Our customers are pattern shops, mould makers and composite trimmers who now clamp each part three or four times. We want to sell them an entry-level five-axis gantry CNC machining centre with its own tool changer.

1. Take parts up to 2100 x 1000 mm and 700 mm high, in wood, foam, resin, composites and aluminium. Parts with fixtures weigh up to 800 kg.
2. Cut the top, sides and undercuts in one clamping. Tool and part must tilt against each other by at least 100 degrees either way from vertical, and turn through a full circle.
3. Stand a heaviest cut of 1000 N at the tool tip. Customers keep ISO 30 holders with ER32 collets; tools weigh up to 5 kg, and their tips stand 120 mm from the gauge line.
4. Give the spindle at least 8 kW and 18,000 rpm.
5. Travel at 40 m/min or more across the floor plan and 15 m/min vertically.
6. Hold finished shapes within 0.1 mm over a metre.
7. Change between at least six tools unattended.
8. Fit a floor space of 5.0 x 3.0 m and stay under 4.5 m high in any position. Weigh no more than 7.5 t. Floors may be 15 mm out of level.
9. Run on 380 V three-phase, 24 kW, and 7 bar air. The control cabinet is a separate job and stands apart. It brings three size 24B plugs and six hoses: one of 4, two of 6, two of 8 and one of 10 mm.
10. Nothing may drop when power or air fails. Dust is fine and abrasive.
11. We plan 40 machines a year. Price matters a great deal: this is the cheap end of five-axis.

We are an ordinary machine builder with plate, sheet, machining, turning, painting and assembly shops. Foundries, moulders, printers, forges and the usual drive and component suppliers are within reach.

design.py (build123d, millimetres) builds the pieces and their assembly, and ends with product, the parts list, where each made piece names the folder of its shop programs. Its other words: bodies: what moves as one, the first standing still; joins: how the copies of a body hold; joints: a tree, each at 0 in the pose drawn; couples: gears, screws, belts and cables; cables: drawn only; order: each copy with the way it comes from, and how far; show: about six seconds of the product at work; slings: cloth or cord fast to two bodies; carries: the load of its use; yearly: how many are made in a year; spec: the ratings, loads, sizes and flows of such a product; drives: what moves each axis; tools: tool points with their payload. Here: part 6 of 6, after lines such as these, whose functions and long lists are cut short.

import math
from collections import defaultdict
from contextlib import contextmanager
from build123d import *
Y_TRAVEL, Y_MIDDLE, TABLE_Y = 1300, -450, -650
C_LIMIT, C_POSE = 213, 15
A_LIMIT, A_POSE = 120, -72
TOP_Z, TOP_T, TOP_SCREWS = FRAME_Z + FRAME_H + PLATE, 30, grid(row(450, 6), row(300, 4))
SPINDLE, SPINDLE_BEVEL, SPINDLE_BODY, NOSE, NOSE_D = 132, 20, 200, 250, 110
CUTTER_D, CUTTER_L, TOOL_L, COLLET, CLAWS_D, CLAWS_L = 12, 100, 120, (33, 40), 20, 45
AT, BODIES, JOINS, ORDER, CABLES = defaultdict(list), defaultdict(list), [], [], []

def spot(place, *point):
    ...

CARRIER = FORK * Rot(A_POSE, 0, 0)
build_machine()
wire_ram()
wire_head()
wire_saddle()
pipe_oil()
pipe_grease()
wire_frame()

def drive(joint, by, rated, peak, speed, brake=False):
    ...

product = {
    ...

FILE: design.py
    "drives": [
        drive("Y", ["Y servo-1", "Y servo shaft-1"], 3400, 12700, 750),
        drive("X", ["X servo-1", "X servo shaft-1"], 2050, 6000, 750),
        drive("Z", ["Z servo-1", "Z servo shaft-1"], 3800, 11000, 333, brake=True),
        drive("C", ["Stator-1", "Rotor-1"], 382, 841, 96),
        drive("A", ["Stator-2", "Rotor-2"], 382, 841, 96, brake=True),
        drive("spindle", ["Spindle stator-1", "Spindle shaft-1"], 8, 9.5, 22000 * 6),
        drive("carousel", ["Indexer gearbox-1", "Indexer shaft-1"], 28, 60, 180),
    ],
    "tools": [{"on": "Cutter-1", "at": list(spot(CARRIER, 0, 0, -NOSE - TOOL_L)), "payload_kg": 5},
              {"on": "Table top-1", "at": [0, TABLE_Y, TOP_Z + TOP_T], "payload_kg": 800}],
    "slings": [["Left bellows-1", "frame", "saddle"], ["Right bellows-1", "frame", "saddle"], ["Front bellows-1", "frame", "table"], ["Rear bellows-1", "frame", "table"],
               ["X chain-1", "frame", "saddle"], ["Z chain-1", "saddle", "ram"]],
    # The control cabinet stands apart; its three plugs and six hoses go to the connector panel.
    # Rails, all from the cabinet: 380 V three-phase with neutral, 40 A, through two contactors in series (the motors' 18.7 kW draw 35 A);
    #   220 V from one phase for the carousel's drive; 24 V 5 A; 5 V from each drive for its encoders, with a battery that keeps their count of turns.
    # Socket 1, 500 V 35 A contacts with earth: spindle (inverter, 22 A, 4 x 4 mm2), Y motor (drive, 28 A peak, 4 x 4), X motor (20 A peak, 4 x 2.5),
    #   Z motor (20 A peak, 4 x 2.5) with two cores for its brake (24 V 0.5 A from the drive's brake output).
    #   Its earth contact is wired to the boss in the left column; each motor's earth core bonds the link that carries it.
    # Socket 2, the same: C and A motors (400 V drives, 2.2 A, 5 A peak, 4 x 1 mm2: 2 V lost at peak), carousel motor with its encoder (5 A peak, 4 x 0.75).
    # Socket 3, signals: X, Y and Z encoders, and the rotor and output encoders of C and A, to their drives; spindle sensors (drawbar, tool, heat),
    #   four Y switches, two pressure switches and the carousel's home switch to the controller's inputs; 24 V to the oiler, and to the switch board,
    #   which fuses it for the X and Z switches and returns their five signals. The slow-down switches go to their drives' speed limit inputs.
    # The head's harness plugs in on the shelf in the ram, behind the white cover; the spindle's plugs lie under the lid on its back.
    # Unions, from the top: tool release (7 bar), cooling water out and in, A clamp (6 bar), counterbalance regulator (6 bar), purge air for the spindle's nose (4 bar).
    # The regulator fills the receiver through a check valve; the cylinders' 5 litres swing it by 0.35 bar each way. With the supply off the receiver
    #   carries the ram, and with a hose off the burst valves do, so that it never hangs on the belt alone; under 4.5 bar the controller stops Z.
    # Breakers, fuses, braking resistors, air valves and the chiller belong to the cabinet.
    # The stop button works a two-channel relay (stop category 1): all drives and the spindle's inverter brake into their resistors, the Z brake and
    #   the A clamp close by their springs, the axes lose torque after 0.5 s, and both contactors open at the spindle's standstill, after 6 s at most.
    # The machine is open: the gate of the site's fence lies in the same two channels, and stays locked until the standstill monitor frees it.
    "cables": CABLES,
    "order": ORDER,
    "show": [
        {"move": {"A": -A_POSE, "C": -C_POSE, "X": -650, "Z": -250, "Y": 150, "spindle": 720, "carousel": 90}, "seconds": 1.5},
        {"move": {"A": 35, "C": 75, "X": -250, "Z": -420, "Y": -200, "spindle": 2160}, "seconds": 1.3},
        {"move": {"A": 115, "C": 75, "X": 850, "Z": -420, "Y": 100, "spindle": 4320}, "seconds": 2},
        {"move": {"A": 115, "C": -100, "X": 450, "Z": -300, "Y": 550, "spindle": 6480}, "seconds": 2},
        {"move": {"A": 0, "C": 0, "X": 0, "Z": 0, "Y": 0, "spindle": 7200, "carousel": 180}, "seconds": 1.5},
    ],
    "carries": [{"on": ["Table top-1"], "newtons": 8000}],
    "spec": {"grams": 6600000,
             "volts": 380, "watts": 24000,
             "loads": [{"on": "Spindle nose-1", "newtons": 1000, "way": [1, 0, 0]}]},  # the heaviest cut: 370 N m on A or C if it acts at the tool's tip
}
